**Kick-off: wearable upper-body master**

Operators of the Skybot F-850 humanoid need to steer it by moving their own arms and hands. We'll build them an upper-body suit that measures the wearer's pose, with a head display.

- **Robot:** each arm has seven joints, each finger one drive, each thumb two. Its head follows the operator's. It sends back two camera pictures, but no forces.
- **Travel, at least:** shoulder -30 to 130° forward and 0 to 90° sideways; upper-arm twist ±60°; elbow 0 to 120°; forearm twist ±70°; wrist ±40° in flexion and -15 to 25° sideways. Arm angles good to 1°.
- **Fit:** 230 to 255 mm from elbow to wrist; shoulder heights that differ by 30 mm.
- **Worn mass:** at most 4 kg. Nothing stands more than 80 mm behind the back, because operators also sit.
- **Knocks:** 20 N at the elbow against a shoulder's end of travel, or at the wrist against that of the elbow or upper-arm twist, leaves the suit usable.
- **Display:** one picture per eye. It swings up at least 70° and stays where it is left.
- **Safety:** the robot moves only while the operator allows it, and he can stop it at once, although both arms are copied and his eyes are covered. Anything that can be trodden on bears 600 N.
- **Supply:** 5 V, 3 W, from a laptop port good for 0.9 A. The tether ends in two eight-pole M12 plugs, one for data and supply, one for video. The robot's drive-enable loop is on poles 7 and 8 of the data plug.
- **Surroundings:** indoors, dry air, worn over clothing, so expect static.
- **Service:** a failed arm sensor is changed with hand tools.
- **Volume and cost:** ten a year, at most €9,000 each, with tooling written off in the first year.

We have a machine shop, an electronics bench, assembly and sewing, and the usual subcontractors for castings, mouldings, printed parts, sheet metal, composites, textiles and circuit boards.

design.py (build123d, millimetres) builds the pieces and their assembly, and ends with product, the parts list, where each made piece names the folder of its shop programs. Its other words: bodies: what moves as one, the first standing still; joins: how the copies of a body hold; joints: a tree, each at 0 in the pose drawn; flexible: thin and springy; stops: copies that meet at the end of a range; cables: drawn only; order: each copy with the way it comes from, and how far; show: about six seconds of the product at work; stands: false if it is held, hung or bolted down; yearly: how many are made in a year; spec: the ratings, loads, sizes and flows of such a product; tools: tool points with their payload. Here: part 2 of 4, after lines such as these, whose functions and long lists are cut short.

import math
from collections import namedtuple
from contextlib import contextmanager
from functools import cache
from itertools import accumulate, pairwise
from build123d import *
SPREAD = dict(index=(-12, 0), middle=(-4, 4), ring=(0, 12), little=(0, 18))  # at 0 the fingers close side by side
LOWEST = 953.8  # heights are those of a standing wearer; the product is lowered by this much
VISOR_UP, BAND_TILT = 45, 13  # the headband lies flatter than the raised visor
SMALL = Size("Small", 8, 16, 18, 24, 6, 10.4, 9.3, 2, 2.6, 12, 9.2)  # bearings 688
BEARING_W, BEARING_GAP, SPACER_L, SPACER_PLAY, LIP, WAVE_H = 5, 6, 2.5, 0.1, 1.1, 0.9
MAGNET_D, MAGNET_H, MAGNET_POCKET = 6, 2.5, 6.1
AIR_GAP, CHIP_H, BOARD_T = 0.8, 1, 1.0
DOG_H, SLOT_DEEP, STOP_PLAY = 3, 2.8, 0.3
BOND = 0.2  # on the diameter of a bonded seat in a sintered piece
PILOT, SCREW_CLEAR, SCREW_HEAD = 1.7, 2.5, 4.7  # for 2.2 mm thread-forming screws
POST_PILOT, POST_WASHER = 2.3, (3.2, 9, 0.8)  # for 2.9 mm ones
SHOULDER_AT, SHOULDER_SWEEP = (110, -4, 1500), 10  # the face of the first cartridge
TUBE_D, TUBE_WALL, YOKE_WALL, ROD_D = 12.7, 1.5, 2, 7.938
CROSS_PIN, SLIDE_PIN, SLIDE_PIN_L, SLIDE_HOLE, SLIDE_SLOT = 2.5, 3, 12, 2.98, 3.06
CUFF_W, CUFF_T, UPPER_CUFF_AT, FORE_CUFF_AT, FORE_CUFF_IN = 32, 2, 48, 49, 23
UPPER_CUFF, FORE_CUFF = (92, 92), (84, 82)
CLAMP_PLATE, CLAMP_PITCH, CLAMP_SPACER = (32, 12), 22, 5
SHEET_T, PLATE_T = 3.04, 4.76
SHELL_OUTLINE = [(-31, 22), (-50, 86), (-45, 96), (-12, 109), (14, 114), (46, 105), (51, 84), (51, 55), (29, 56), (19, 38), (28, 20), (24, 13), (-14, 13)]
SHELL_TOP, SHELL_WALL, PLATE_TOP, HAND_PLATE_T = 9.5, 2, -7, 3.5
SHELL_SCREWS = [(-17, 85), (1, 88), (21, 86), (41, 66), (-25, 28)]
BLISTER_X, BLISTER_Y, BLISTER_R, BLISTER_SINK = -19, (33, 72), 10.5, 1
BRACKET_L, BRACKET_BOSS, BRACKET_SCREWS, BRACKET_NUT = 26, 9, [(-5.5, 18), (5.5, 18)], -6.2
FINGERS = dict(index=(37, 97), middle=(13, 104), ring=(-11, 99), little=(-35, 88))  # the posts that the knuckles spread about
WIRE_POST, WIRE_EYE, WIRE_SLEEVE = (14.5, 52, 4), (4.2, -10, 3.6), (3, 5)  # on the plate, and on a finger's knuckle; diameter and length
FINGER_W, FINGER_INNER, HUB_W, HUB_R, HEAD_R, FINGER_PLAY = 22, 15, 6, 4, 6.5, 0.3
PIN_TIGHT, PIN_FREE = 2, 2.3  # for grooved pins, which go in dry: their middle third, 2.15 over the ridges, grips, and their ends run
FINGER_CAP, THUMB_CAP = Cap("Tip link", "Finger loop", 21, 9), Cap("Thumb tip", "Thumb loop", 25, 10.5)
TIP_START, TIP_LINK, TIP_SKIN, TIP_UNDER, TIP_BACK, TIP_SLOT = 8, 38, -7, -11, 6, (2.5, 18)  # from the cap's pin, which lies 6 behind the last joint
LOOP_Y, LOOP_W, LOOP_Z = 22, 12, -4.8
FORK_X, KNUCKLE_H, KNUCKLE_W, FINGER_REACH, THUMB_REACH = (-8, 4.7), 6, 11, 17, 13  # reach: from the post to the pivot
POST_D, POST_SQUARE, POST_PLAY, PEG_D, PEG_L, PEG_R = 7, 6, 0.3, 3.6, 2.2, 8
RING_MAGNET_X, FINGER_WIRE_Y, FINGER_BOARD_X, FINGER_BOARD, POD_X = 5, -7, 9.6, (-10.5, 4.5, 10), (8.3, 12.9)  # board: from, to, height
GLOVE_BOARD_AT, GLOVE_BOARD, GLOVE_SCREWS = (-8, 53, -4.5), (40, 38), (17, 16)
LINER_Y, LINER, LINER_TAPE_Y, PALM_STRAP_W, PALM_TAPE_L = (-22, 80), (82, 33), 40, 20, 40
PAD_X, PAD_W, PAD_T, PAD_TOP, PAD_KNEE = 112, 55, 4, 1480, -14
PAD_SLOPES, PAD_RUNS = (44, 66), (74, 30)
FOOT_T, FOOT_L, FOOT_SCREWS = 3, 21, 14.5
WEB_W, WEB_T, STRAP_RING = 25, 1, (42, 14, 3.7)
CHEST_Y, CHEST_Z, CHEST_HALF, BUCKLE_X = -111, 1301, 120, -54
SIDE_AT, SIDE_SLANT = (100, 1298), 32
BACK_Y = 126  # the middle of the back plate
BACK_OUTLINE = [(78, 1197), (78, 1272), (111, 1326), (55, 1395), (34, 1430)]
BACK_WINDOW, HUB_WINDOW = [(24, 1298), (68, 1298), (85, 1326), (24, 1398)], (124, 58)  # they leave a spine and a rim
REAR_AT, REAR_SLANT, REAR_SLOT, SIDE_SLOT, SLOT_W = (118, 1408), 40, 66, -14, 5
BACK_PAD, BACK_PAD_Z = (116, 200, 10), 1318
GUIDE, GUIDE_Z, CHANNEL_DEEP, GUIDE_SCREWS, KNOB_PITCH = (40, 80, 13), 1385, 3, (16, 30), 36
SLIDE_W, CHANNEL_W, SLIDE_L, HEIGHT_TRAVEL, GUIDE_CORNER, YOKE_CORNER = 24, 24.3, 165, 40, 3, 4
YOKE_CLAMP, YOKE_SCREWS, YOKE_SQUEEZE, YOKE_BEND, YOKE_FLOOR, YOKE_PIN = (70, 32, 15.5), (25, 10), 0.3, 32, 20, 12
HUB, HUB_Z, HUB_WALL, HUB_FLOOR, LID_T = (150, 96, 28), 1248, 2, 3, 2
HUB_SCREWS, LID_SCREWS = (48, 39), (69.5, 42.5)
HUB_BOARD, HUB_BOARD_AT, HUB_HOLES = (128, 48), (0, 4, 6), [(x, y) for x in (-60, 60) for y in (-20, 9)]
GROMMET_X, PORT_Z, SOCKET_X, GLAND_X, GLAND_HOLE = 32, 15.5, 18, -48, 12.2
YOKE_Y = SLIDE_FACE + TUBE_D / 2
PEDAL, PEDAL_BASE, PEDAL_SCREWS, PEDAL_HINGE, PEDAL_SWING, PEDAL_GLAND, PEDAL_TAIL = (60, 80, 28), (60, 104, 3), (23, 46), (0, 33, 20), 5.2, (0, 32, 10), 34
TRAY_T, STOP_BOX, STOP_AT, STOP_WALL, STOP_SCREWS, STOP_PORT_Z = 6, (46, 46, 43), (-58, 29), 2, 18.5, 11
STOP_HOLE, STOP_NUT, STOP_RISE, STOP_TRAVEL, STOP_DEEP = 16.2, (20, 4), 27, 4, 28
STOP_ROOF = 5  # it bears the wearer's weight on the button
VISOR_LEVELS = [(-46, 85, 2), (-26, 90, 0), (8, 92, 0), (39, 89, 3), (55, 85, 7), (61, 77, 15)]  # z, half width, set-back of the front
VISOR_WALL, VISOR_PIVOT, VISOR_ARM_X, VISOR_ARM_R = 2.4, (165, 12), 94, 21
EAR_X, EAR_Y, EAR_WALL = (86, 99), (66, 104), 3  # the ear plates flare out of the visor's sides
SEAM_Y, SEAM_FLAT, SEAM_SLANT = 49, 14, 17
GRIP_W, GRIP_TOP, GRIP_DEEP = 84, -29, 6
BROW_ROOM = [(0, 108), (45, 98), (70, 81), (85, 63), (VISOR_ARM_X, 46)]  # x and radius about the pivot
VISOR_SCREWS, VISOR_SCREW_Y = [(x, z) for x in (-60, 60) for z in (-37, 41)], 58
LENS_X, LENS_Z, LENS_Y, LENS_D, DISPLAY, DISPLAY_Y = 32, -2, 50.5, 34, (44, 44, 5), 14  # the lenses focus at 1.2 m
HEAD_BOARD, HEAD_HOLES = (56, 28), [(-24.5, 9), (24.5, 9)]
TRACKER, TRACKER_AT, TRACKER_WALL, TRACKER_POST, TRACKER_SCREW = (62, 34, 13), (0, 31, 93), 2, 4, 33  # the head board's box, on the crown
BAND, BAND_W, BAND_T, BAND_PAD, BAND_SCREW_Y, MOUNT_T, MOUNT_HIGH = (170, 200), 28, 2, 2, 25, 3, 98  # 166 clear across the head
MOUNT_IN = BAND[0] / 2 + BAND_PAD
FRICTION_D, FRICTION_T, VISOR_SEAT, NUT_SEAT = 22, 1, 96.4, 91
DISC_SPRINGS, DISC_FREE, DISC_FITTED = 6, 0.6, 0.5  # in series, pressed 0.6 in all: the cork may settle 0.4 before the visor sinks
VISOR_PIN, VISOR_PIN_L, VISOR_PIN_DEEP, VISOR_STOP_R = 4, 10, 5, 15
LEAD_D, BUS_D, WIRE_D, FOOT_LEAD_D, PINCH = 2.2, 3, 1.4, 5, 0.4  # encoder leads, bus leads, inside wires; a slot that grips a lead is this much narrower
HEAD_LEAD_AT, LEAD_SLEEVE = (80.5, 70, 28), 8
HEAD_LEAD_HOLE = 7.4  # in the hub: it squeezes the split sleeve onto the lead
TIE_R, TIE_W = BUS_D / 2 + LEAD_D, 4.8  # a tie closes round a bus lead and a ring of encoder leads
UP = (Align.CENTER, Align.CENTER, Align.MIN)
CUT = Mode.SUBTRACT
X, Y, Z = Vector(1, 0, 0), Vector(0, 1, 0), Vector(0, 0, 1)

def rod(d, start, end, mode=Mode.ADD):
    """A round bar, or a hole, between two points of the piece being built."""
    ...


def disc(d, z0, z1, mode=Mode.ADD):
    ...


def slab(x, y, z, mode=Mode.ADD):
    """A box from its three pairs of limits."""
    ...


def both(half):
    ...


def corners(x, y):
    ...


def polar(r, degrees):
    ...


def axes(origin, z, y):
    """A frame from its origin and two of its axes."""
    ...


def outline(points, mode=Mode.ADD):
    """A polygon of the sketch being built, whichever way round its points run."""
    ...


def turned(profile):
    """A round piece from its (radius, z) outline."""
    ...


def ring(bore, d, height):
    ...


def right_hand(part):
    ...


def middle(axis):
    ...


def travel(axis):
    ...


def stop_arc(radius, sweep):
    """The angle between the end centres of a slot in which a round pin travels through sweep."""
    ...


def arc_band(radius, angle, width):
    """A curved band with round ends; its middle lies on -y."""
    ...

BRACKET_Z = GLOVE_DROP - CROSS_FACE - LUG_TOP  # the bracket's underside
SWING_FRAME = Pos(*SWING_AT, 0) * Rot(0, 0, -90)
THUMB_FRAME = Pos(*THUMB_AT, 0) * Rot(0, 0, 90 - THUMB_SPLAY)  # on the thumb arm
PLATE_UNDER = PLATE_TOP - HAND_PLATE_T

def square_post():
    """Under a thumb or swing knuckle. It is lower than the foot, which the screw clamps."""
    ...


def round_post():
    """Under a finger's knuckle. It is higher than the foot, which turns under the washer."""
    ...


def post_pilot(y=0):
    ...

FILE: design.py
def tip_link(cap):
    """Hub, neck and a cap that lies on the fingertip. Its loop runs through a tunnel, and is pushed along through the slot on top."""
    half, gap = cap.width / 2, WEB_T / 2 + 0.2
    with BuildPart() as part:
        with BuildSketch(Plane.XZ.offset(-TIP_START)) as section:
            side = [(half, TIP_UNDER), (half, TIP_SKIN), (half - 5, 1)]
            outline(side + [(-x, z) for x, z in side[::-1]])
            fillet(section.vertices().group_by(Axis.Y)[-1], 2)
            with Locations((0, TIP_SKIN - cap.radius)):
                Circle(cap.radius, mode=CUT)
        extrude(amount=TIP_START - TIP_LINK)
        with BuildSketch(Plane.YZ):
            outline([(TIP_START, 1), (TIP_LINK - 4, 1), (TIP_LINK, -4), (TIP_LINK, TIP_UNDER), (TIP_START + 3, TIP_UNDER), (TIP_START, TIP_SKIN)])
        extrude(amount=cap.width, both=True, mode=Mode.INTERSECT)
        with BuildSketch(Plane.YZ):
            Circle(HUB_R)
            outline([(0, HUB_R), (HEAD_R, HUB_R), (TIP_START + 5, 0), (TIP_START + 5, -HUB_R), (0, -HUB_R)])
        extrude(amount=FINGER_INNER / 2, both=True)
        rod(PIN_TIGHT, (-FINGER_W, 0, 0), (FINGER_W, 0, 0), CUT)
        with BuildSketch(Plane.XZ.offset(-LOOP_Y)):
            with Locations((0, LOOP_Z + gap)):
                Rectangle(2 * cap.width, 20, align=(Align.CENTER, Align.MAX))
            with Locations((0, LOOP_Z - gap)):
                RectangleRounded(cap.width - 2 * gap, 30, 4 - gap, align=(Align.CENTER, Align.MAX), mode=CUT)
        extrude(amount=LOOP_W / 2 + 0.5, both=True, mode=CUT)
        with BuildSketch(Plane.XY.offset(LOOP_Z)):
            with Locations((0, LOOP_Y + 2)):
                SlotOverall(*TIP_SLOT[::-1], rotation=90)
        extrude(amount=10, mode=CUT)
    return part.part


def make_tip_link():
    return tip_link(FINGER_CAP)


def make_thumb_tip():
    return tip_link(THUMB_CAP)


def make_left_thumb_arm():
    """Swings about the length of the hand and carries the thumb's knuckle."""
    back = -THUMB_REACH - KNUCKLE_W / 2 - 0.4
    heel = (THUMB_FRAME * Pos(-6, back - 3, 0)).position
    with BuildPart() as part:
        with BuildSketch(Plane.YZ):
            with Locations((7, 0)):
                SlotCenterToCenter(14, 2 * HUB_R)
        extrude(amount=HUB_W / 2, both=True)
        rod(2 * HUB_R - 0.6, (0, 13.5, 0), (heel.X, heel.Y - 9, 0))
        with Locations(THUMB_FRAME):
            slab(both(13), (back - 6, -HUB_R - 0.8), (PLATE_UNDER, PLATE_TOP))
            slab((-20, 13), (back - 6, back), (PLATE_UNDER, HUB_R + 0.5))
            add(square_post())
            post_pilot(-THUMB_REACH)
        rod(PIN_TIGHT, (-HUB_W, 0, 0), (HUB_W, 0, 0), CUT)
    return part.part


def make_right_thumb_arm():
    return right_hand(make_left_thumb_arm())


def shell_plan(notch=True):
    with BuildSketch() as plan:
        outline([p for p in SHELL_OUTLINE if notch or p not in SHELL_OUTLINE[8:10]])
        fillet(plan.vertices(), 4)
    return plan.sketch


def make_left_hand_plate():
    x, y, z = GLOVE_BOARD_AT
    with BuildPart() as part:
        extrude(Pos(0, 0, PLATE_UNDER) * shell_plan(notch=False), amount=HAND_PLATE_T)
        with Locations(SWING_FRAME):
            slab(both(14.5), (-HUB_R - 0.6, 30), both(20), CUT)
            add(square_post())
            post_pilot(-THUMB_REACH)
        for finger, (low, high) in SPREAD.items():
            post = Pos(*FINGERS[finger], 0) * Rot(0, 0, (low + high) / 2)
            with Locations(post):
                slab(both(14.5), (FINGER_REACH - HUB_R - 3, 40), both(20), CUT)
                add(round_post())
                post_pilot()
            extrude(post * Pos(0, 0, PLATE_UNDER) * arc_band(PEG_R, stop_arc(PEG_R, high - low), PEG_D + 2 * STOP_PLAY), amount=HAND_PLATE_T, dir=Z, mode=CUT)
        slab(both(SMALL.housing / 2 - 1), (BRACKET_BOSS, BRACKET_L), (PLATE_UNDER, BRACKET_Z))
        for at in BRACKET_SCREWS:
            rod(3.4, (*at, PLATE_UNDER), (*at, BRACKET_Z), CUT)
        with BuildSketch(Plane.XY.offset(PLATE_UNDER)):  # pockets of the nuts
            with Locations(*BRACKET_SCREWS):
                RegularPolygon(2.9, 6, major_radius=False)
        extrude(amount=BRACKET_NUT - PLATE_UNDER, mode=CUT)
        for at in SHELL_SCREWS:
            rod(5.4, (*at, PLATE_TOP), (*at, SHELL_TOP - 4))
            rod(PILOT, (*at, -1), (*at, SHELL_TOP), CUT)
        for dx, dy in corners(*GLOVE_SCREWS):
            rod(5, (x + dx, y + dy, PLATE_TOP), (x + dx, y + dy, z))
            rod(PILOT, (x + dx, y + dy, PLATE_UNDER), (x + dx, y + dy, z), CUT)
        with Locations(WIRE_POST):  # takes the pull of the thumb's wire
            slab(both(1.5), both(3), (PLATE_TOP - WIRE_POST[2], 3))
            rod(WIRE_SLEEVE[0] + 0.1, (-2, 0, 0), (2, 0, 0), CUT)
        slab(both(60), (LINER_Y[1] - PALM_STRAP_W - 0.5, LINER_Y[1] + 0.5), (PLATE_UNDER, PLATE_UNDER + WEB_T), CUT)  # groove for the palm strap
        slab([x + end for end in both(CUFF_W / 2 + 0.3)], [LINER_TAPE_Y + end for end in both(TAPE[0] / 2 + 0.3)], (PLATE_UNDER, PLATE_UNDER + TAPE[1]), CUT)  # and for the liner's tape
    return part.part


def make_right_hand_plate():
    return right_hand(make_left_hand_plate())


def blister(wall):
    y0, y1 = BLISTER_Y
    r = BLISTER_R - wall
    with BuildPart() as part:
        with BuildSketch():
            with BuildLine():
                Polyline((r, y1 - 18), (r, y0 + 4), (r - 3, y0 + wall), (0, y0 + wall), (0, y1 - 1.5 * wall))
                TangentArc((r, y1 - 18), (0, y1 - 1.5 * wall), tangent=(0, 1))
            make_face()
        revolve(axis=Axis.Y)
    return Pos(BLISTER_X, 0, SHELL_TOP - BLISTER_SINK) * Rot(0, 90, 0) * part.part


def make_left_hand_shell():
    roof = SHELL_TOP - SHELL_WALL
    room = offset(shell_plan(), -SHELL_WALL)
    with BuildPart() as part:
        extrude(Pos(0, 0, PLATE_TOP) * shell_plan(), amount=SHELL_TOP - PLATE_TOP)
        fillet(part.edges().group_by(Axis.Z)[-1], 1.8)
        add(blister(0))
        extrude(Pos(0, 0, PLATE_TOP) * room, amount=roof - PLATE_TOP, mode=CUT)
        add(blister(SHELL_WALL - 0.4), mode=CUT)
        slab(both(60), (79, 130), (PLATE_TOP, roof), CUT)  # open toward the fingers
        slab((12, 60), (23, 53), (PLATE_TOP, roof), CUT)  # and toward the thumb
        slab(both(SMALL.housing / 2 + 0.4), (0, BRACKET_L + 0.4), (BRACKET_Z - 0.4, 20), CUT)
        slab(both(SMALL.housing / 2 - 0.6), (0, BRACKET_L + 0.4), both(20), CUT)
        slab([BLISTER_X + x for x in both((BUS_D - PINCH) / 2)], (5, 22), (PLATE_TOP, 2), CUT)  # grips the lead on its way in
        for at in SHELL_SCREWS:
            rod(7, (*at, SHELL_TOP - 4), (*at, roof + 0.5))
            rod(SCREW_CLEAR, (*at, 0), (*at, 20), CUT)
            rod(SCREW_HEAD, (*at, SHELL_TOP - 2), (*at, 20), CUT)
    return part.part


def make_right_hand_shell():
    return right_hand(make_left_hand_shell())


def make_finger_board():
    y0, y1, high = FINGER_BOARD
    with BuildPart() as part:
        slab((y0, y1), both(high / 2), (0, BOARD_T))
    return part.part


def board(size, holes, thick=1.6):
    with BuildPart() as part:
        with BuildSketch():
            RectangleRounded(*size, 2)
            with Locations(*holes):
                Circle(SCREW_CLEAR / 2, mode=CUT)
        extrude(amount=thick)
    return part.part


def make_glove_board():
    return board(GLOVE_BOARD, corners(*GLOVE_SCREWS))


# ================================================================ straps, cuffs and pads
# A strap is a flat blank (x along it, y across) folded along a centre line of (y, z, radius) corners; its width lies along x.
Strap = namedtuple("Strap", "path thick blank")
Leg = namedtuple("Leg", "station start way length turn radius")


def legs(path):
    """The straights of a centre line, each with the bend that follows it."""
    points, radii = [Vector(0, *p[:2]) for p in path], [p[2] if len(p) > 2 else 0 for p in path]
    ways = [(b - a).normalized() for a, b in pairwise(points)]
    turns = [0, *(math.degrees(math.atan2(a.cross(b).X, a.dot(b))) for a, b in pairwise(ways)), 0]
    backs = [r * math.tan(math.radians(abs(t)) / 2) for r, t in zip(radii, turns)]
    out, station = [], 0
    for k, way in enumerate(ways):
        length = (points[k + 1] - points[k]).length - backs[k] - backs[k + 1]
        out.append(Leg(station, points[k] + way * backs[k], way, length, turns[k + 1], radii[k + 1]))
        station += length + math.radians(abs(turns[k + 1])) * radii[k + 1]
    return out


def strap_length(path):
    last = legs(path)[-1]
    return last.station + last.length


def folded(strap):
    def between(a, b):
        return (strap.blank & Pos((a + b) / 2, 0) * Rectangle(b - a, 600)).faces()

    solids = []
    for leg in legs(strap.path):
        plane, end = Plane(leg.start - leg.way * leg.station, leg.way, leg.way.cross(X)), leg.station + leg.length
        solids += [Solid.extrude(plane.offset(-strap.thick / 2) * face, plane.z_dir * strap.thick) for face in between(leg.station, end)]
        for face in between(end + 0.01, end + 0.02) if leg.turn else []:
            band, tip = face.bounding_box(), leg.start + leg.way * leg.length
            section = Face.make_rect(band.size.Y, strap.thick, Plane(tip + X * band.center().Y, X, leg.way))
            way = math.copysign(1, leg.turn)
            solids.append(Solid.revolve(section, abs(leg.turn), Axis(tip + X.cross(leg.way) * way * leg.radius, X * way)))
    with BuildPart() as part:
        add(solids)
    return part.part


def strip(path, width, thick=WEB_T, holes=()):
    with BuildSketch() as blank:
        Rectangle(strap_length(path), width, align=(Align.MIN, Align.CENTER))
        for at in holes:
            with Locations(at):
                Circle(CLAMP_SPACER / 2 + 0.1, mode=CUT)
    return Strap(path, thick, blank.sketch)


def tailed(path, drift):
    """Webbing whose last straight is a loose tail: it drifts sideways and ends in a slanted cut."""
    last, half = legs(path)[-1], WEB_W / 2
    end = last.station + last.length
    with BuildSketch() as blank:
        outline([(0, -half), (last.station + 1, -half), (end - 22, drift * 0.75 - half), (end, drift + half - 4), (end - 2, drift + half), (last.station + 1, half), (0, half)])
    return Strap(path, WEB_T, blank.sketch)


PAD_ELBOW = Vector(PAD_KNEE, PAD_TOP) - polar(PAD_RUNS[0], PAD_SLOPES[0])
PAD_END = PAD_ELBOW - polar(PAD_RUNS[1], PAD_SLOPES[1])
PAD_LAP = (PAD_T + WEB_T) / 2
LOCK_AT, LOCK_L, LOOP_HALF, FOLD, RING_AT, RING_TILT = 6, 36, 2.5, 1.5, 2.5, 25
REAR_LOCK, REAR_TAIL = 16, 95  # along the rear strap: its lock on the pad, and the end of its tail, which pays out 29 when the slide is raised


def below_pad(along, out, *radius):
    """A point on the line of the pad's front end."""
    point = PAD_END - polar(along, PAD_SLOPES[1]) + polar(out, PAD_SLOPES[1] + 90)
    return (point.X, point.Y, *radius)


def onto_chest(out, y, radius):
    along = (below_pad(0, out)[0] - y) / math.cos(math.radians(PAD_SLOPES[1]))
    return below_pad(along, out, radius)


def shoulder_pad_strap():
    path = [(BACK_Y, 1385), (BACK_Y, PAD_TOP, 55), (PAD_KNEE, PAD_TOP, 14), (PAD_ELBOW.X, PAD_ELBOW.Y, 20), below_pad(0, 0)]
    length, slope = strap_length(path), legs(path)[2]
    foot = slope.station + FOOT_SCREWS - (slope.start - Vector(0, PAD_KNEE, PAD_TOP)).length
    with BuildSketch() as blank:
        half = [(0, PAD_W / 2), (length - 13, PAD_W / 2), (length, WEB_W / 2 + 2)]
        outline(half + [(s, -w) for s, w in half[::-1]])
        fillet(blank.vertices(), 6)
        with Locations((foot, -CLAMP_PITCH / 2), (foot, CLAMP_PITCH / 2)):
            Circle(CLAMP_SPACER / 2 + 0.1, mode=CUT)
    return Strap(path, PAD_T, blank.sketch)


def lock_strap():
    turn = LOCK_AT + 4.6
    return strip([below_pad(-20, PAD_LAP), below_pad(turn, PAD_LAP, FOLD), below_pad(turn, -PAD_LAP, FOLD), below_pad(-20, -PAD_LAP)], WEB_W)


def front_strap():
    turn = LOCK_AT + 15
    return tailed([(CHEST_Y + WEB_T, CHEST_Z - 14), onto_chest(-LOOP_HALF, CHEST_Y + WEB_T, 20), below_pad(turn, -LOOP_HALF, FOLD), below_pad(turn, LOOP_HALF, FOLD),
                   onto_chest(LOOP_HALF, CHEST_Y - 8, 20), (CHEST_Y - 8, 1230)], 24)


def rear_strap():
    """From under the pad round the edge of the plate's slot, and back to the lock on the pad."""
    turn, bar, top = REAR_SLOT - SLOT_W / 2 + 0.9, REAR_LOCK + 15, PAD_LAP + 2 * LOOP_HALF
    return strip([(0, -PAD_LAP), (turn, -PAD_LAP, FOLD), (turn, PAD_LAP, FOLD), (bar, PAD_LAP, FOLD), (bar, top, FOLD), (REAR_TAIL, top)], WEB_W)


def rear_lock_strap():
    turn = REAR_LOCK + 4.6
    return strip([(turn - 36, PAD_LAP), *sewn_loop(turn, PAD_LAP, 2 * LOOP_HALF, -1)], WEB_W)


def sewn_loop(turn, z, rise, way):
    """The corners of a strap's end that goes round a bar and is sewn back onto itself."""
    lap = z + math.copysign(WEB_T + 0.1, rise)
    return [(turn, z, FOLD), (turn, z + rise, FOLD), (turn + way * 10, z + rise, 8), (turn + way * 21, lap, 8), (turn + way * 36, lap)]


def side_strap():
    back = BACK_Y - LOOP_HALF
    return strip([(-14, CHEST_Y + 2 * WEB_T), (36, CHEST_Y + 2 * WEB_T, 30), (68, -58, 60), (68, 18, 80), (38, back, 18),
                  *sewn_loop(SIDE_SLOT + SLOT_W / 2 - 0.9, back, 2 * LOOP_HALF, 1)], WEB_W)


def chest_strap():
    return strip([(CHEST_HALF, 0), *sewn_loop(BUCKLE_X + 26.9, 0, -6, 1)], WEB_W)


def buckle_strap():
    turn = BUCKLE_X - 13.9
    return tailed([(-CHEST_HALF, 0), (turn, 0, FOLD), (turn, -6, FOLD), (-CHEST_HALF - 8, -6, 20), (-178, 26)], 14)


TAPE = (12, 1.5)  # length and thickness of the closed hook-and-loop patch


def cuff(size, holes):
    """A ring whose flat side lies on z = 0; the hook tape of its outer end grips anywhere on the inner end, which lets it out by 55 mm."""
    (width, depth), lap = size, CUFF_T + TAPE[1]
    half = width / 2
    path = [(half - lap, half - 6 - lap - depth), (half - lap, -depth, half - 7 - lap), (-half, -depth, half - 7), (-half, 0, half - 17), (half, 0, half - 17), (half, -depth - lap, half - 7), (-7, -depth - lap)]
    near = legs(path)[3]
    return strip(path, CUFF_W, CUFF_T, [(near.station + near.length / 2 + s, w) for s, w in holes])


def upper_cuff_strap():
    return cuff(UPPER_CUFF, [(0, w) for w in both(CLAMP_PITCH / 2)])


def forearm_cuff_strap():
    return cuff(FORE_CUFF, [(s, 0) for s in both(CLAMP_PITCH / 2)])


def liner_strap():
    """A sleeve of stretch knit round the hand; its ends meet on the thumb's side, and their notches make the thumb's opening."""
    (width, depth), length = LINER, LINER_Y[1] - LINER_Y[0]
    path = [(width / 2, 0.1 - depth / 2), (width / 2, 0, 15), (-width / 2, 0, 15), (-width / 2, -depth, 15), (width / 2, -depth, 15), (width / 2, -0.1 - depth / 2)]
    with BuildSketch() as blank:
        Rectangle(strap_length(path), length, align=(Align.MIN, Align.CENTER))
        for end, reach in ((0, 44), (strap_length(path), 50)):
            with Locations((end, 0)):
                RectangleRounded(2 * reach, length - 26, 12, mode=CUT)
    return Strap(path, WEB_T, blank.sketch)


def palm_strap():
    """Its outer end grips anywhere on the tape of the inner end: it closes on hands of 190 to 250 round."""
    half, depth, lap = LINER[0] / 2 + WEB_T, LINER[1] + 2 * WEB_T, WEB_T + TAPE[1]
    return strip([(PALM_TAPE_L / 2 + 2, -depth), (-half, -depth, 16), (-half, 0, 16), (half, 0, 16), (half, -depth - lap, 16), (-half - lap, -depth - lap, 16 + lap), (-half - lap, -12)], PALM_STRAP_W)


def loop_strap(cap):
    """Back-to-back hook-and-loop tape, lapped under the digit: from 57 to 78 round for a finger, from 68 to 90 for the thumb."""
    x, lap, floor = cap.width / 2, WEB_T + 0.1, TIP_SKIN - 2 * cap.radius
    return strip([(x - lap, TIP_UNDER - 1), (x - lap, floor, 6.5), (-x, floor, 6.5), (-x, LOOP_Z, 4), (x, LOOP_Z, 4), (x, floor - lap, 6.5 + lap), (-x - lap, floor - lap, 6.5 + lap), (-x - lap, floor + 8)], LOOP_W)


def finger_loop_strap():
    return loop_strap(FINGER_CAP)


def thumb_loop_strap():
    return loop_strap(THUMB_CAP)


def seam(y):
    """Plan of the joint between the visor's shell and its face frame, moved back by y."""
    wing = polar(100, SEAM_SLANT)
    return [(-SEAM_FLAT - wing.X, SEAM_Y + y + wing.Y), (-SEAM_FLAT, SEAM_Y + y), (SEAM_FLAT, SEAM_Y + y), (SEAM_FLAT + wing.X, SEAM_Y + y + wing.Y)]


def face_pad_strap():
    thick, wing = 5, polar(64, SEAM_SLANT)
    y, x = SEAM_Y + VISOR_WALL + thick / 2, SEAM_FLAT - thick / 2 * math.tan(math.radians(SEAM_SLANT / 2))
    path = [(-x - wing.X, y + wing.Y), (-x, y, 10), (x, y, 10), (x + wing.X, y + wing.Y)]
    with BuildSketch() as blank:
        with Locations((strap_length(path) / 2, 0)):
            RectangleRounded(strap_length(path), 84, 16)
            RectangleRounded(122, 54, 14, mode=CUT)
            with Locations((0, -40)):
                Rectangle(40, 40, mode=CUT)
            with Locations(*corners(x + (VISOR_SCREWS[-1][0] - x) / math.cos(math.radians(SEAM_SLANT)) + 8, 43)):  # the visor's screws stay open
                RectangleRounded(24, 16, 4, mode=CUT)
    return Strap(path, thick, blank.sketch)


def make_shoulder_pad():
    return folded(shoulder_pad_strap())


def make_lock_strap():
    return folded(lock_strap())


def make_front_strap():
    return folded(front_strap())


def make_rear_strap():
    return folded(rear_strap())


def make_rear_lock_strap():
    return folded(rear_lock_strap())


def make_side_strap():
    return folded(side_strap())


def make_chest_strap():
    return folded(chest_strap())


def make_buckle_strap():
    return folded(buckle_strap())


def make_upper_cuff():
    return folded(upper_cuff_strap())


def make_forearm_cuff():
    return folded(forearm_cuff_strap())


def make_liner():
    return folded(liner_strap())


def make_palm_strap():
    return folded(palm_strap())


def make_finger_loop():
    return folded(finger_loop_strap())


def make_thumb_loop():
    return folded(thumb_loop_strap())


def make_face_pad():
    return folded(face_pad_strap())


# ================================================================ back: drawn as seen from behind, z out of the back
def back_plate_blank():
    rear, side = Vector(REAR_AT) - polar(REAR_SLOT, REAR_SLANT), Vector(SIDE_AT) + polar(SIDE_SLOT, -SIDE_SLANT)
    with BuildSketch() as blank:
        outline(BACK_OUTLINE + [(-x, y) for x, y in BACK_OUTLINE[::-1]])
        for hand in (-1, 1):
            outline([(hand * x, y) for x, y in BACK_WINDOW], CUT)
        fillet(blank.vertices(), 10)
        with Locations((0, HUB_Z)):
            RectangleRounded(*HUB_WINDOW, 10, mode=CUT)
        for hand in (-1, 1):
            for at, slant in ((rear, REAR_SLANT), (side, -SIDE_SLANT)):
                with Locations((hand * at.X, at.Y)):
                    RectangleRounded(SLOT_W, WEB_W + 4, 1.6, rotation=hand * slant, mode=CUT)
    return blank.sketch


GUIDE_HOLES = [(x, GUIDE_Z + y) for x, y in corners(*GUIDE_SCREWS)]
HUB_TAPS = [(x, HUB_Z + y) for x, y in corners(*HUB_SCREWS)]


def make_back_plate():
    with BuildPart() as part:
        extrude(back_plate_blank(), amount=SHEET_T)
        for at in GUIDE_HOLES + HUB_TAPS:
            rod(3, (*at, 0), (*at, SHEET_T), CUT)
    return part.part


def back_pad_blank():
    with BuildSketch() as blank:
        RectangleRounded(*BACK_PAD[:2], 42)
    return blank.sketch


def make_back_pad():
    with BuildPart() as part:
        extrude(back_pad_blank(), amount=BACK_PAD[2])
    return part.part


def make_slide_guide():
    width, length, thick = GUIDE
    with BuildPart() as part:
        with BuildSketch():
            RectangleRounded(width, length, GUIDE_CORNER)
        extrude(amount=thick)
        slab(both(CHANNEL_W / 2), both(length), (thick - CHANNEL_DEEP, thick), CUT)
        for at in corners(*GUIDE_SCREWS):
            rod(3.4, (*at, 0), (*at, thick), CUT)
        for y in both(KNOB_PITCH / 2):
            rod(5, (0, y, 0), (0, y, thick), CUT)
    return part.part


def height_slide_blank():
    with BuildSketch() as blank:
        Rectangle(*YOKE_CLAMP[:2])
        Rectangle(SLIDE_W, SLIDE_L, align=(Align.CENTER, Align.MAX))
        fillet(blank.vertices(), 4)
        with Locations((0, GUIDE_Z - SHOULDER_AT[2])):
            SlotCenterToCenter(KNOB_PITCH + HEIGHT_TRAVEL, 5.5, rotation=90, mode=CUT)
    return blank.sketch


def make_height_slide():
    with BuildPart() as part:
        extrude(height_slide_blank(), amount=PLATE_T)
        for at in corners(*YOKE_SCREWS):
            rod(4, (*at, 0), (*at, PLATE_T), CUT)
    return part.part


def make_yoke_clamp():
    """Its groove is shallower than the tubes, so that the screws press them onto the slide."""
    length, width, thick = YOKE_CLAMP
    axis = TUBE_D / 2 - YOKE_SQUEEZE
    with BuildPart() as part:
        with BuildSketch():
            RectangleRounded(length, width, YOKE_CORNER)
        extrude(amount=thick)
        rod(TUBE_D, (-length, 0, axis), (length, 0, axis), CUT)
        slab(both(length), both(TUBE_D / 2), (0, axis), CUT)
        for at in corners(*YOKE_SCREWS):
            rod(4.5, (*at, 0), (*at, thick), CUT)
    return part.part


YOKE_RUNS = (PAD_X - 1, YOKE_Y - SHOULDER_AT[1] - YOKE_FLOOR)  # from the corner to the spine, and to the shoulder block


def make_yoke_tube():
    """Lies in y and z, its corner at the origin."""
    with BuildPart() as part:
        with BuildLine() as line:
            FilletPolyline((0, 0, YOKE_RUNS[0]), (0, 0, 0), (0, -YOKE_RUNS[1], 0), radius=YOKE_BEND)
        with BuildSketch(Plane.XY.offset(YOKE_RUNS[0])):
            Circle(TUBE_D / 2)
            Circle(TUBE_D / 2 - YOKE_WALL, mode=CUT)
        sweep(path=line.wire())
        rod(CROSS_PIN, (-TUBE_D, YOKE_PIN - YOKE_RUNS[1], 0), (TUBE_D, YOKE_PIN - YOKE_RUNS[1], 0), CUT)
    return part.part


def make_hub_box():
    width, high, deep = HUB
    with BuildPart() as part:
        with BuildSketch():
            RectangleRounded(width, high, 6)
        extrude(amount=deep)
        with BuildSketch(Plane.XY.offset(HUB_FLOOR)):
            RectangleRounded(width - 2 * HUB_WALL, high - 2 * HUB_WALL, 4)
        extrude(amount=deep, mode=CUT)
        for at in corners(*LID_SCREWS):
            rod(8.4, (*at, HUB_FLOOR), (*at, deep))
            rod(PILOT, (*at, deep - 6), (*at, deep), CUT)
        for x, y in HUB_HOLES:
            at = (x + HUB_BOARD_AT[0], y + HUB_BOARD_AT[1])
            rod(5.4, (*at, HUB_FLOOR), (*at, HUB_BOARD_AT[2]))
            rod(PILOT, (*at, 0), (*at, HUB_BOARD_AT[2]), CUT)
        for at in corners(*HUB_SCREWS):
            rod(3.4, (*at, 0), (*at, HUB_FLOOR), CUT)
        for x, d in ((-GROMMET_X, 12), (0, HEAD_LEAD_HOLE), (GROMMET_X, 12)):
            rod(d, (x, high / 2 - 4, PORT_Z), (x, high / 2, PORT_Z), CUT)
        for hand in (-1, 1):
            rod(16.2, (hand * SOCKET_X, 4 - high / 2, PORT_Z), (hand * SOCKET_X, -high / 2, PORT_Z), CUT)  # M12 panel socket
        rod(GLAND_HOLE, (GLAND_X, 4 - high / 2, PORT_Z), (GLAND_X, -high / 2, PORT_Z), CUT)  # M12 cable gland
    return part.part


def make_hub_lid():
    with BuildPart() as part:
        with BuildSketch():
            RectangleRounded(*HUB[:2], 6)
        extrude(amount=LID_T)
        chamfer(part.edges().group_by(Axis.Z)[-1], 0.8)
        for hand in (-1, 1):  # lips that locate and stiffen it
            y, x = hand * (HUB[1] / 2 - HUB_WALL - 0.3), hand * (HUB[0] / 2 - HUB_WALL - 0.3)
            slab(both(LID_SCREWS[0] - 6), (y, y - hand * 1.6), (-1.2, 0))
            slab((x, x - hand * 1.6), both(LID_SCREWS[1] - 6), (-1.2, 0))
        for at in corners(*LID_SCREWS):
            rod(SCREW_CLEAR, (*at, 0), (*at, LID_T), CUT)
    return part.part


def make_hub_board():
    return board(HUB_BOARD, HUB_HOLES)


# ================================================================ foot unit
STOP_TAPS = corners(STOP_SCREWS, STOP_SCREWS)
STOP_PORTS = [axes((0, STOP_BOX[1] / 2, STOP_PORT_Z), Y, Z), axes((-STOP_BOX[0] / 2, 0, STOP_PORT_Z), -X, Z)]  # to the pedal, to the hub


def make_pedal_tray():
    """Carries the foot switch, and closes the stop box beside it."""
    with BuildPart() as part:
        with BuildSketch() as plan:
            Rectangle(*PEDAL_BASE[:2])
            with Locations((STOP_AT[0] + 5, STOP_AT[1])):
                Rectangle(STOP_BOX[0] + 10, STOP_BOX[1])
            fillet(plan.vertices(), 4)
            RectangleRounded(PEDAL_BASE[0] - 14, 2 * PEDAL_SCREWS[1] - 12, 6, mode=CUT)
        extrude(amount=TRAY_T)
        for at in corners(*PEDAL_SCREWS):
            rod(POST_PILOT, (*at, 0), (*at, TRAY_T), CUT)
        with Locations(STOP_AT):
            slab(both(STOP_SCREWS - 4), both(STOP_SCREWS - 4), (STOP_WALL, TRAY_T), CUT)
            for at in STOP_TAPS:
                rod(SCREW_CLEAR, (*at, 0), (*at, TRAY_T), CUT)
                rod(SCREW_HEAD, (*at, 0), (*at, TRAY_T - 2), CUT)
    return part.part


def make_stop_box():
    width, length, high = STOP_BOX
    with BuildPart() as part:
        with BuildSketch():
            RectangleRounded(width, length, 4)
        extrude(amount=high)
        chamfer(part.edges().group_by(Axis.Z)[-1], 0.8)
        with BuildSketch():
            RectangleRounded(width - 2 * STOP_WALL, length - 2 * STOP_WALL, 2)
        extrude(amount=high - STOP_ROOF, mode=CUT)
        for at in STOP_TAPS:
            rod(7, (*at, 0), (*at, 9))
            rod(PILOT, (*at, 0), (*at, 6), CUT)
        disc(STOP_HOLE, 0, high, CUT)
        with Locations(*STOP_PORTS):
            disc(GLAND_HOLE, -STOP_WALL, 0, CUT)  # M12 cable glands
    return part.part


# ================================================================ head display
@cache
def visor_body(wall=0.0):
    """The visor's skin, or with a wall its room: a loft through plans with a bowed front."""
    plans = []
    for k, (z, half, back) in enumerate(VISOR_LEVELS):
        z, half, back = z + wall * ((k == 0) - (k == len(VISOR_LEVELS) - 1)), half - wall, back + wall
        side = [(half, back + 38), (0.93 * half, back + 20), (0.72 * half, back + 7.5), (0.4 * half, back + 1.5)]
        bow = [Vector(x, y, z) for x, y in side + [(0, back)] + [(-x, y) for x, y in side[::-1]]]
        rear = [bow[-1], Vector(-half, 200 + wall, z), Vector(half, 200 + wall, z), bow[0]]
        plans.append(Wire([Edge.make_spline(bow, [-Y, Y], parameters=[0, 19, 42, 71, 107, 143, 172, 195, 214], scale=False), *(Edge.make_line(a, b) for a, b in pairwise(rear))]))
    return Solid.make_loft(plans)


def behind_seam(y):
    with BuildPart() as part:
        with BuildSketch():
            outline(seam(y) + [(seam(y)[-1][0], 220), (seam(y)[0][0], 220)])
        extrude(amount=80, both=True)
    return part.part


def grip_recess(grow):
    """Finger recess in the lower front edge, and its shallow twin on top."""
    with BuildPart() as part:
        with BuildSketch(Plane.XZ.offset(5)) as front:
            half = [(GRIP_W / 2 + 4 + grow, -60), (GRIP_W / 2 - 3 + grow, GRIP_TOP + grow)]
            outline(half + [(-x, z) for x, z in half[::-1]])
            fillet(front.vertices().group_by(Axis.Y)[-1], 3 + grow)
        extrude(amount=-5 - GRIP_DEEP - 2 - grow)
        slab(both(GRIP_W / 2 + grow), (0, 90), (VISOR_LEVELS[-1][0] - 3.5 - grow, 70))
    return part.part


def nose_notch():
    with BuildPart() as part:
        with BuildSketch(Plane.XY.offset(-50)):
            with Locations((0, 65)):
                RectangleRounded(32, 60, 12)
        with BuildSketch(Plane.XY.offset(-24)):
            with Locations((0, 70)):
                RectangleRounded(14, 50, 5)
        loft()
    return part.part

def make_visor_shell():
    with BuildPart() as room:
        add(visor_body(VISOR_WALL))
        add(grip_recess(VISOR_WALL), mode=CUT)
        for x, z in VISOR_SCREWS:  # posts for the face frame's screws, ribbed to the wall
            rod(6, (x, 0, z), (x, VISOR_SCREW_Y, z), CUT)
            slab((x - 1, x + 1), (0, VISOR_SCREW_Y), (z, math.copysign(60, z)), CUT)
    with BuildPart() as part:
        add(visor_body())
        add(behind_seam(0), mode=CUT)
        add(room.part, mode=CUT)
        add(grip_recess(0), mode=CUT)
        add(nose_notch(), mode=CUT)
        for x, z in VISOR_SCREWS:
            rod(PILOT, (x, VISOR_SCREW_Y - 6, z), (x, VISOR_SCREW_Y, z), CUT)
    return part.part


def make_face_frame():
    """Rear of the visor: bulkhead, lens barrels, the rim round the brow and the ear plates with the pivots."""
    py, pz = VISOR_PIVOT
    slot = arc_band(VISOR_STOP_R, stop_arc(VISOR_STOP_R, travel("visor")), VISOR_PIN + 2 * STOP_PLAY)
    with BuildPart() as room:
        add(visor_body(VISOR_WALL))
        add(behind_seam(VISOR_WALL), mode=Mode.INTERSECT)
        add(grip_recess(VISOR_WALL), mode=CUT)
    with BuildPart() as brow:
        with BuildSketch():
            with BuildLine():
                Spline([(-x, r) for x, r in BROW_ROOM[:0:-1]] + BROW_ROOM)
                Polyline(BROW_ROOM[-1], (VISOR_ARM_X, 0), (-VISOR_ARM_X, 0), (-VISOR_ARM_X, BROW_ROOM[-1][1]))
            make_face()
        revolve(axis=Axis.X)
    with BuildPart() as ear:
        with BuildSketch():
            outline([(EAR_X[0], EAR_Y[0]), (EAR_X[1], EAR_Y[1]), (EAR_X[1], 200), (EAR_X[1] - EAR_WALL, 200), (EAR_X[1] - EAR_WALL, EAR_Y[1] + 6), (EAR_X[0], EAR_Y[1])])
        extrude(amount=60, both=True)
        with BuildSketch(Plane.YZ) as side:
            outline([(EAR_Y[0], -40), (104, -40), (128, pz - VISOR_ARM_R - 6), (py, pz - VISOR_ARM_R), (py, pz + VISOR_ARM_R), (120, 44), (EAR_Y[0], 30)])
            fillet(side.vertices().filter_by(lambda v: EAR_Y[0] < v.X < py), 30)
            with Locations(VISOR_PIVOT):
                Circle(VISOR_ARM_R)
        extrude(amount=EAR_X[1], mode=Mode.INTERSECT)
        rod(2 * VISOR_ARM_R - 2, (VISOR_ARM_X, py, pz), (EAR_X[1] + 1, py, pz))
    with BuildPart() as part:
        add(visor_body())
        with BuildSketch(Plane.YZ):
            outline([(30, -50), (104, -50), (128, pz - VISOR_ARM_R - 6), (py, pz - VISOR_ARM_R), (py, pz + VISOR_ARM_R), (126, 40), (92, 66), (30, 66)])
            with Locations(VISOR_PIVOT):
                Circle(VISOR_ARM_R)
        extrude(amount=100, both=True, mode=Mode.INTERSECT)
        add([ear.part, right_hand(ear.part)])
        add(behind_seam(0), mode=Mode.INTERSECT)
        add(grip_recess(0), mode=CUT)
        for x in both(LENS_X):  # lens barrel and display tray
            rod(DISPLAY[0], (x, DISPLAY_Y, LENS_Z), (x, 64, LENS_Z))
            with Locations((x, 0, LENS_Z)):
                slab(both(DISPLAY[0] / 2 + 1.6), (DISPLAY_Y - 1.5, DISPLAY_Y + 2), both(DISPLAY[1] / 2 + 1.6))
                slab(both(DISPLAY[0] / 2 + 0.2), (0, DISPLAY_Y), both(DISPLAY[1] / 2 + 0.2), CUT)
        for x, z in VISOR_SCREWS:
            rod(8, (x, VISOR_SCREW_Y, z), (x, 67, z))
        add(room.part, mode=CUT)
        add(Pos(0, py, pz) * brow.part, mode=CUT)
        with BuildSketch(Plane.XY.offset(-50)):  # room for the cheeks
            with Locations((0, 140)):
                Ellipse(88, 76)
        extrude(amount=10, mode=CUT)
        add(nose_notch(), mode=CUT)
        for x in both(LENS_X):
            rod(DISPLAY[0] - 4, (x, 0, LENS_Z), (x, LENS_Y - 3, LENS_Z), CUT)
            rod(LENS_D - 2, (x, 0, LENS_Z), (x, 70, LENS_Z), CUT)
            rod(LENS_D + BOND, (x, LENS_Y, LENS_Z), (x, 70, LENS_Z), CUT)
        for x, z in VISOR_SCREWS:
            rod(SCREW_CLEAR, (x, 50, z), (x, 70, z), CUT)
            rod(SCREW_HEAD, (x, VISOR_SCREW_Y + 2, z), (x, 70, z), CUT)
        rod(4.3, (-110, py, pz), (110, py, pz), CUT)
        for hand in (-1, 1):
            lead = Vector(hand * HEAD_LEAD_AT[0], *HEAD_LEAD_AT[1:])
            rod(LEAD_SLEEVE + 0.1, lead - Y * 8, lead + Y * 8, CUT)  # way for a display's lead
            rod(10, (hand * VISOR_SEAT, py, pz), (hand * 110, py, pz), CUT)
        extrude(Plane.YZ * Pos(py, pz) * Rot(0, 0, BAND_TILT + middle("visor") - VISOR_UP - 90) * slot, amount=110, both=True, mode=CUT)
    return part.part


TRACKER_SCREWS = [(x, 0) for x in both(TRACKER_SCREW)]
TRACKER_SLOTS = [(0, 1), (-12, -1), (12, -1)]  # x, and the wall: the hub's lead comes in at the back, the displays' leads leave in front


def tracker_plan():
    with BuildSketch() as plan:
        RectangleRounded(*TRACKER[:2], 4)
        with Locations(*TRACKER_SCREWS):
            Circle(3.5)
    return plan.sketch


def make_head_mount():
    """Arch over the crown with a pivot boss at each temple, and the head board's box behind it; origin on the pivot axis."""
    boss, (width, length, high) = VISOR_ARM_X - FRICTION_T, TRACKER
    with BuildPart() as box:
        extrude(tracker_plan(), amount=high)
        with BuildSketch(Plane.XY.offset(TRACKER_WALL)):
            RectangleRounded(width - 2 * TRACKER_WALL, length - 2 * TRACKER_WALL, 2)
        extrude(amount=high, mode=CUT)
        for at in HEAD_HOLES:
            rod(5.4, (*at, -2), (*at, TRACKER_POST))
            rod(PILOT, (*at, -2), (*at, TRACKER_POST), CUT)
        for at in TRACKER_SCREWS:
            rod(PILOT, (*at, high - 6), (*at, high), CUT)
        for x, wall in TRACKER_SLOTS:  # they grip the leads
            slab([x + end for end in both((BUS_D - PINCH) / 2)], (0, wall * length), (high - 6, high), CUT)
    with BuildPart() as part:
        with BuildSketch(Plane.XZ):
            for grow, mode in ((0, Mode.ADD), (-MOUNT_T, CUT)):
                with Locations((0, 22)):
                    Ellipse(MOUNT_IN + MOUNT_T + grow, MOUNT_HIGH - 22 + grow, mode=mode)
            with Locations((0, -38)):
                Rectangle(200, 120, mode=CUT)
            with Locations(*((x, 0) for x in both(MOUNT_IN + MOUNT_T / 2))):
                Rectangle(MOUNT_T, 44)
        extrude(amount=40, both=True)
        with BuildSketch(Plane.YZ) as side:
            outline([(-34, -21), (32, -21), (32, 16), (14, 110), (-16, 110), (-34, 30)])
            fillet(side.vertices(), 12)
        extrude(amount=100, both=True, mode=Mode.INTERSECT)
        with Locations(TRACKER_AT):
            slab(both(width / 2 - TRACKER_WALL), both(length / 2 - TRACKER_WALL), (TRACKER_WALL, high), CUT)
            add(box.part)
        for hand in (-1, 1):
            rod(2 * VISOR_ARM_R - 3, (hand * (MOUNT_IN + 1), 0, 0), (hand * boss, 0, 0))
            rod(VISOR_PIN + 0.1, (hand * (boss - VISOR_PIN_DEEP), -VISOR_STOP_R, 0), (hand * boss, -VISOR_STOP_R, 0), CUT)
        rod(4.3, (-100, 0, 0), (100, 0, 0), CUT)
        for y in both(BAND_SCREW_Y):
            rod(3.4, (-100, y, 0), (100, y, 0), CUT)
        with BuildSketch(Plane.YZ):  # pockets of the lock nuts
            RegularPolygon(3.6, 6, major_radius=False)
        extrude(amount=NUT_SEAT, both=True, mode=CUT)
    return part.part


def make_tracker_lid():
    with BuildPart() as part:
        extrude(tracker_plan(), amount=LID_T)
        for at in TRACKER_SCREWS:
            rod(SCREW_CLEAR, (*at, 0), (*at, LID_T), CUT)
    return part.part


def friction_washer_blank():
    with BuildSketch() as blank:
        Circle(FRICTION_D / 2)
        Circle(2.2, mode=CUT)
    return blank.sketch


def make_friction_washer():
    with BuildPart() as part:
        extrude(friction_washer_blank(), amount=FRICTION_T)
    return part.part


def make_head_board():
    return board(HEAD_BOARD, HEAD_HOLES)


# ================================================================ bought parts
def screw(d, length, head, key, crown):
    """Shank along -z. head: its diameter and height; crown: its diameter at the top."""
    (wide, high), tip = head, 0.12 * d
    with BuildPart() as part:
        add(turned([(0, -length), (d / 2 - tip, -length), (d / 2, tip - length), (d / 2, 0), (wide / 2, 0), (wide / 2, 0.9 * high if crown > 0.8 * wide else 0.2 * high),
                    *([] if crown > 0.8 * wide else [(0.41 * wide, 0.65 * high)]), (crown / 2, high), (0, high)]))
        with BuildSketch(Plane.XY.offset(high)):
            RegularPolygon(key / 2, 6, major_radius=False)
        extrude(amount=-0.55 * high, mode=CUT)
    return part.part


def button_screw(d, length):
    head, key = {3: ((5.7, 1.65), 2), 4: ((7.6, 2.2), 2.5)}[d]
    return screw(d, length, head, key, 0.5 * head[0])


def cap_screw(d, length):
    head, key = {3: ((5.5, 3), 2.5), 4: ((7, 4), 3)}[d]
    return screw(d, length, head, key, 0.9 * head[0])


def tapping_screw(d, length):
    (wide, high), r = {2.2: (4.2, 1.8), 2.9: (5.5, 2.4)}[d], d / 2
    with BuildPart() as part:
        add(turned([(0, -length), (0.1 * d, -length), (r, 0.8 * d - length), (r, 0), (wide / 2, 0), (wide / 2, 0.58 * high), (wide / 3, high), (0, high)]))
        for x, y in ((r, 0.25), (0.25, r)):
            slab(both(x), both(y), (0.45 * high, high), CUT)
    return part.part


def dowel(d, length):
    r, c = d / 2, d / 10
    return turned([(0, 0), (r - c, 0), (r, c), (r, length - c), (r - c, length), (0, length)])


def spring_pin(length):
    r = CROSS_PIN / 2
    with BuildPart() as part:
        add(turned([(r - 0.5, 0), (r - 0.25, 0), (r, 0.5), (r, length - 0.5), (r - 0.25, length), (r - 0.5, length)]))
        slab(both(0.15), (-r, 0), (0, length), CUT)
    return part.part


def race(size):
    return size.bore + 0.32 * (size.outer - size.bore)


def inner_ring(size):
    return ring(size.bore, race(size), BEARING_W)


def outer_ring(size):
    bore, r = race(size) / 2 + 0.1, size.outer / 2
    return turned([(bore, 0), (r - 0.3, 0), (r, 0.3), (r, BEARING_W - 0.3), (r - 0.3, BEARING_W), (bore, BEARING_W)])


def wave_washer(size):
    def wave(d):
        rise = (WAVE_H - 0.2) / 2
        return Edge.make_spline([polar(d / 2, a) + Z * rise * (1 + math.cos(math.radians(3 * a))) for a in range(0, 360, 15)], periodic=True)

    with BuildPart() as part:
        extrude(Face.make_surface_from_curves(wave(0.8 * size.outer), wave(size.outer - 0.4)), amount=0.2, dir=Z)
    return part.part


def hex_nut(bore, flats, high):
    with BuildPart() as part:
        with BuildSketch():
            RegularPolygon(flats / 2, 6, major_radius=False)
            Circle(bore / 2, mode=CUT)
        extrude(amount=high)
    return part.part


def make_lock_nut():
    with BuildPart() as part:
        add(hex_nut(4, 7, 3.2))
        add(turned([(2, 3.2), (3.3, 3.2), (2.8, 5), (2, 5)]))
    return part.part


def make_cable_tie():
    with BuildPart() as part:
        add(Pos(0, 0, -TIE_W / 2) * ring(2 * TIE_R, 2 * TIE_R + 2, TIE_W))
        slab(both(2.5), (TIE_R + 0.3, TIE_R + 3.9), both(TIE_W / 2 + 1))
    return part.part


def make_tape(width, length=TAPE[0]):
    with BuildPart() as part:
        Box(width, length, TAPE[1])
    return part.part


def make_strap_ring():
    width, length, wire = STRAP_RING
    with BuildPart() as part:
        with BuildSketch():
            with Locations((0, -length / 2)):
                RectangleRounded(width + wire, length + wire, 5)
                RectangleRounded(width - wire, length - wire, 5 - wire, mode=CUT)
        extrude(amount=wire / 2, both=True)
        fillet(part.edges().group_by(Axis.Z)[0] + part.edges().group_by(Axis.Z)[-1], 0.4 * wire)
    return part.part


def make_ladder_lock():
    """y runs down the strap, z out from the chest."""
    with BuildPart() as part:
        with BuildSketch():
            with Locations((0, LOCK_L / 2)):
                RectangleRounded(WEB_W + 7, LOCK_L, 3)
        extrude(amount=5.5)
        extrude(part.faces().sort_by(Axis.Z)[0], amount=3)
        fillet(part.edges().group_by(Axis.Z)[-1], 1)
        slab(both(WEB_W / 2 + 0.6), (-1, LOCK_L + 1), both(8), CUT)
        rod(3.9, (-WEB_W / 2 - 1, 2.1, 0), (WEB_W / 2 + 1, 2.1, 0))
        rod(3.9, (-WEB_W / 2 - 1, 17.5, 0), (WEB_W / 2 + 1, 17.5, 0))
        slab(both(WEB_W / 2 + 1), (LOCK_L - 10, LOCK_L - 0.5), (LOOP_HALF + WEB_T / 2, 5))
    return part.part


def make_buckle_socket():
    """25 mm side-release buckle: the strap runs along x, the halves meet at x = 0."""
    with BuildPart() as part:
        with BuildSketch():
            with Locations((-15.5, 0)):
                RectangleRounded(31, 31, 3)
            with Locations((-13.4, -19.2), (-13.4, 19.2)):
                Ellipse(6.9, 8.4, mode=CUT)
        extrude(amount=4, both=True)
        with BuildSketch(Plane.XZ):
            outline([(0, -4), (0, 4), (-15.7, 4), (-31, 1.8), (-31, -1.8), (-15.7, -4)])
        extrude(amount=31, both=True, mode=Mode.INTERSECT)
        slab((-22.4, 0), both(13), both(2.6), CUT)
        slab((-20, -6), both(16), both(2.6), CUT)
        slab((-27.8, -24.3), both(13), both(6), CUT)
    return part.part


def make_buckle_plug():
    with BuildPart() as part:
        with BuildSketch():
            for side in (-1, 1):
                outline([(x, side * y) for x, y in [(1, 10), (1, 12.8), (-6.2, 12.8), (-6.2, 15.5), (-13.7, 14.6), (-21.4, 7.4), (-21.4, 5.3), (-13.7, 10)]])
            with Locations((-8, 0)):
                Rectangle(18, 3.7)
        extrude(amount=2.4, both=True)
        with BuildSketch(Plane.XZ):
            outline([(0.1, -4), (0.1, 4), (3.6, 4), (18, 1.6), (18, -1.6), (3.6, -4)])
        extrude(amount=15.5, both=True)
        for x in (4.6, 11.3):
            slab((x, x + 3.5), both(13), both(6), CUT)
    return part.part


def make_star_knob():
    with BuildPart() as part:
        with BuildSketch(Plane.XY.offset(8)) as star:
            Circle(12.5)
            with PolarLocations(14, 7):
                Circle(3.75, mode=CUT)
            fillet(star.vertices(), 1.5)
        extrude(amount=8)
        chamfer(part.edges().group_by(Axis.Z)[-1], 0.8)
        disc(12, 0, 8)
        disc(5, -15, 0)
    return part.part


def make_grommet():
    return turned([(4, 2), (7, 2), (8, 1), (8, 0), (6, 0), (6, -HUB_WALL), (8, -HUB_WALL), (8, -HUB_WALL - 1), (7, -HUB_WALL - 2), (4, -HUB_WALL - 2)])


def make_panel_socket():
    with BuildPart() as part:
        add(turned([(0, -15), (8, -15), (8, 0), (10, 0), (10, 3.6), (9.6, 4), (6, 4), (6, -5), (4.2, -5), (4.2, 3.5), (0, 3.5)]))
        with Locations((0, 0), *(polar(2.75, 360 * k / 7) for k in range(7))):
            disc(1.2, -19, -15)
            disc(0.85, -3, 4, CUT)
    return part.part


def make_gland():
    with BuildPart() as part:
        add(turned([(FOOT_LEAD_D / 2, -8), (6, -8), (6, 5.5), (8.35, 5.5), (8.35, 16), (6, 22), (FOOT_LEAD_D / 2, 22)]))
        add(hex_nut(FOOT_LEAD_D, 15, 3.5))
    return part.part


def make_pedal_base():
    (width, length, high), (_, y, z) = PEDAL, PEDAL_HINGE
    with BuildPart() as part:
        Box(*PEDAL_BASE, align=UP)
        fillet(part.edges().filter_by(Axis.Z), 6)
        slab(both(width / 2 - 3.5), (5 - length / 2, length / 2 - 3), (0, high - 11))  # the switch's housing
        slab(both(width / 2 - 8), (y - 3.5, y + 3.5), (0, high - 4.8))
        rod(4, (0.5 - width / 2, y, z), (width / 2 - 0.5, y, z))
        for d, reach in ((12, 16), (7, PEDAL_TAIL)):  # its gland and bend guard
            rod(d, PEDAL_GLAND, Vector(PEDAL_GLAND) + Y * reach)
        for at in corners(*PEDAL_SCREWS):
            rod(4.5, (*at, 0), (*at, PEDAL_BASE[2]), CUT)
    return part.part


def make_enable_pedal():
    (width, length, high), (_, y, z) = PEDAL, PEDAL_HINGE
    with BuildPart() as part:
        slab(both(width / 2), both(length / 2), (high - 15, high - 1))
        fillet(part.edges().filter_by(Axis.Z), 5)
        fillet(part.edges().group_by(Axis.Z)[-1], 2)
        slab(both(width / 2 - 2.5), (2.5 - length / 2, length), (0, high - 4), CUT)
        with Locations((0, -length / 8, high - 1.5)):
            with GridLocations(0, length / 12, 1, 7):
                Box(width - 14, 2.5, 1.5, align=UP)
        rod(4.2, (-width, y, z), (width, y, z), CUT)
    return part.part


def make_stop_body():
    return turned([(0, -9.5), (8, -9.5), (8, 0), (10, 0), (10, 4), (9, 5), (6.7, 5), (6.7, 4.2 - STOP_TRAVEL), (0, 4.2 - STOP_TRAVEL)])


def make_stop_button():
    with BuildPart() as part:
        disc(30, STOP_RISE - 14, STOP_RISE)
        fillet(part.edges().sort_by(Axis.Z)[-1], 7)
        disc(13.1, 4.2, STOP_RISE - 14)
    return part.part


def make_stop_nut():
    d, high = STOP_NUT
    with BuildPart() as part:
        disc(d, -STOP_WALL - high, -STOP_WALL)
        with PolarLocations(d / 2, 12):
            disc(2, -STOP_WALL - high, -STOP_WALL, CUT)
        disc(16, -STOP_WALL - high, -STOP_WALL, CUT)
    return part.part


def make_stop_contacts():
    with BuildPart() as part:
        slab(both(10), both(10), (-15.5, -9.5))
        fillet(part.edges().filter_by(Axis.Z), 2)
        slab(both(8.6), both(8.9), (-STOP_DEEP, -15.5))
        with Locations((0, 0, -STOP_DEEP - 6)):
            with GridLocations(8.8, 13.3, 2, 2):
                Box(2.8, 0.5, 6, align=UP)
    return part.part


def make_lens():
    with BuildPart() as part:
        with BuildSketch(Plane.XZ):
            with BuildLine():
                TangentArc((0, 5.4), (LENS_D / 2 - 1.1, 1.7), tangent=(1, 0))
                Polyline((LENS_D / 2 - 1.1, 1.7), (LENS_D / 2, 1.7), (LENS_D / 2, 0), (LENS_D / 2 - 1.1, 0))
                TangentArc((0, -3.7), (LENS_D / 2 - 1.1, 0), tangent=(1, 0))
                Line((0, -3.7), (0, 5.4))
            make_face()
        revolve(axis=Axis.Z)
    return part.part


def make_display():
    with BuildPart() as part:
        Box(*DISPLAY, align=UP)
    return part.part


def make_headband():
    """Ratchet headband: its rack and pinion lie in the housing at the nape."""
    half, rear = BAND[0] / 2, BAND[1] / 2
    with BuildPart() as part:
        with BuildSketch():
            RectangleRounded(*BAND, 70)
            RectangleRounded(BAND[0] - 2 * BAND_T, BAND[1] - 2 * BAND_T, 70 - BAND_T, mode=CUT)
        extrude(amount=BAND_W / 2, both=True)
        with BuildSketch():
            RectangleRounded(BAND[0] + 12, BAND[1] + 12, 76)
            RectangleRounded(BAND[0] - 8, BAND[1] - 8, 66, mode=CUT)
            with Locations((0, rear)):
                Rectangle(84, 60, mode=Mode.INTERSECT)
        extrude(amount=BAND_W / 2 + 3, both=True)
        rod(14, (0, rear + 5, 0), (0, rear + 10, 0))
        with BuildSketch(Plane.XZ.offset(-rear - 10)):
            Circle(18)
            with PolarLocations(20, 12):
                Circle(3.5, mode=CUT)
        extrude(amount=-12)
        for hand in (-1, 1):
            slab((hand * (half - 1), hand * MOUNT_IN), both(BAND_SCREW_Y + 4), both(7))
        for y in both(BAND_SCREW_Y):
            rod(3, (-MOUNT_IN, y, 0), (MOUNT_IN, y, 0), CUT)
        rod(9, (-MOUNT_IN, 0, 0), (MOUNT_IN, 0, 0), CUT)
    return part.part


def make_disc_spring():
    return turned([(4, 0), (4, 0.4), (2.1, DISC_FREE), (2.1, DISC_FREE - 0.4)])


def make_insert():
    return turned([(1.5, 0), (2, 0), (2, -4), (1.5, -4)])


def dowel_magnet():
    r = MAGNET_D / 2
    return turned([(0, 0), (r - 0.15, 0), (r, 0.2), (r, MAGNET_H - 0.2), (r - 0.15, MAGNET_H), (0, MAGNET_H)])


# ================================================================ assembly: places, bodies, joins and order
# Every machine screw goes in with medium threadlocker, but for the two knobs and the two visor screws in their lock nuts.
places, bodies = {}, {"harness": []}
joins, joints, stops, cables, order = [], [], [], [], []
benches = [order]  # the steps of the product, then those of the groups in hand


def xyz(vector):
    return [round(c, 4) for c in Vector(vector)]


def heading(frame, way=Z):
    return (frame * Pos(way)).position - frame.position


def place(name, frame, body, **joined):
    """A new copy; each keyword names a join and the copy or copies that it is made with."""
    places.setdefault(name, []).append(Pos(0, 0, -LOWEST) * frame)
    copy = f"{name}-{len(places[name])}"
    bodies.setdefault(body, []).append(copy)
    for how, others in joined.items():
        joins.extend([copy, other, how] for other in ([others] if isinstance(others, str) else others))
    return copy


def step(copies, way=None, reach=30):
    """way: the direction that they come from, a list of moves from their place outward, or how they are made in place."""
    words = {} if way is None else {"in_place": way} if isinstance(way, str) else {"path": [xyz(move) for move in way]} if isinstance(way, list) else {"from": xyz(way), "travel": reach}
    benches[-1].append({"put": copies, **words})


def put(name, frame, body, way=None, reach=30, **joined):
    """Places a copy and fits it from a direction of its own frame."""
    copy = place(name, frame, body, **joined)
    step([copy], heading(frame, way) if isinstance(way, Vector) else [heading(frame, move) for move in way] if isinstance(way, list) else way, reach)
    return copy


def drive(name, frame, spots, z, body, **joined):
    """Screws, washers or inserts at (x, y) spots of a frame, all fitted from its +z."""
    copies = [place(name, frame * Pos(*at, z), body, **joined) for at in spots]
    step(copies, heading(frame), 22)
    return copies


def cross_pin(name, length, frame, z, body, gripped):
    """A pin along x, pressed in from -x."""
    return put(f"{name}x{length}", frame * axes((-length / 2, 0, z), X, Z), body, -Z, length + 4, press=gripped)


def spring_pinned(length, frame, z, body, *gripped):
    cross_pin(f"Spring pin {CROSS_PIN}", length, frame, z, body, gripped)


@contextmanager
def group(name, way, reach=35):
    benches.append([])
    yield
    order.append({"group": name, "steps": benches.pop()})
    step(["@" + name], way, reach)
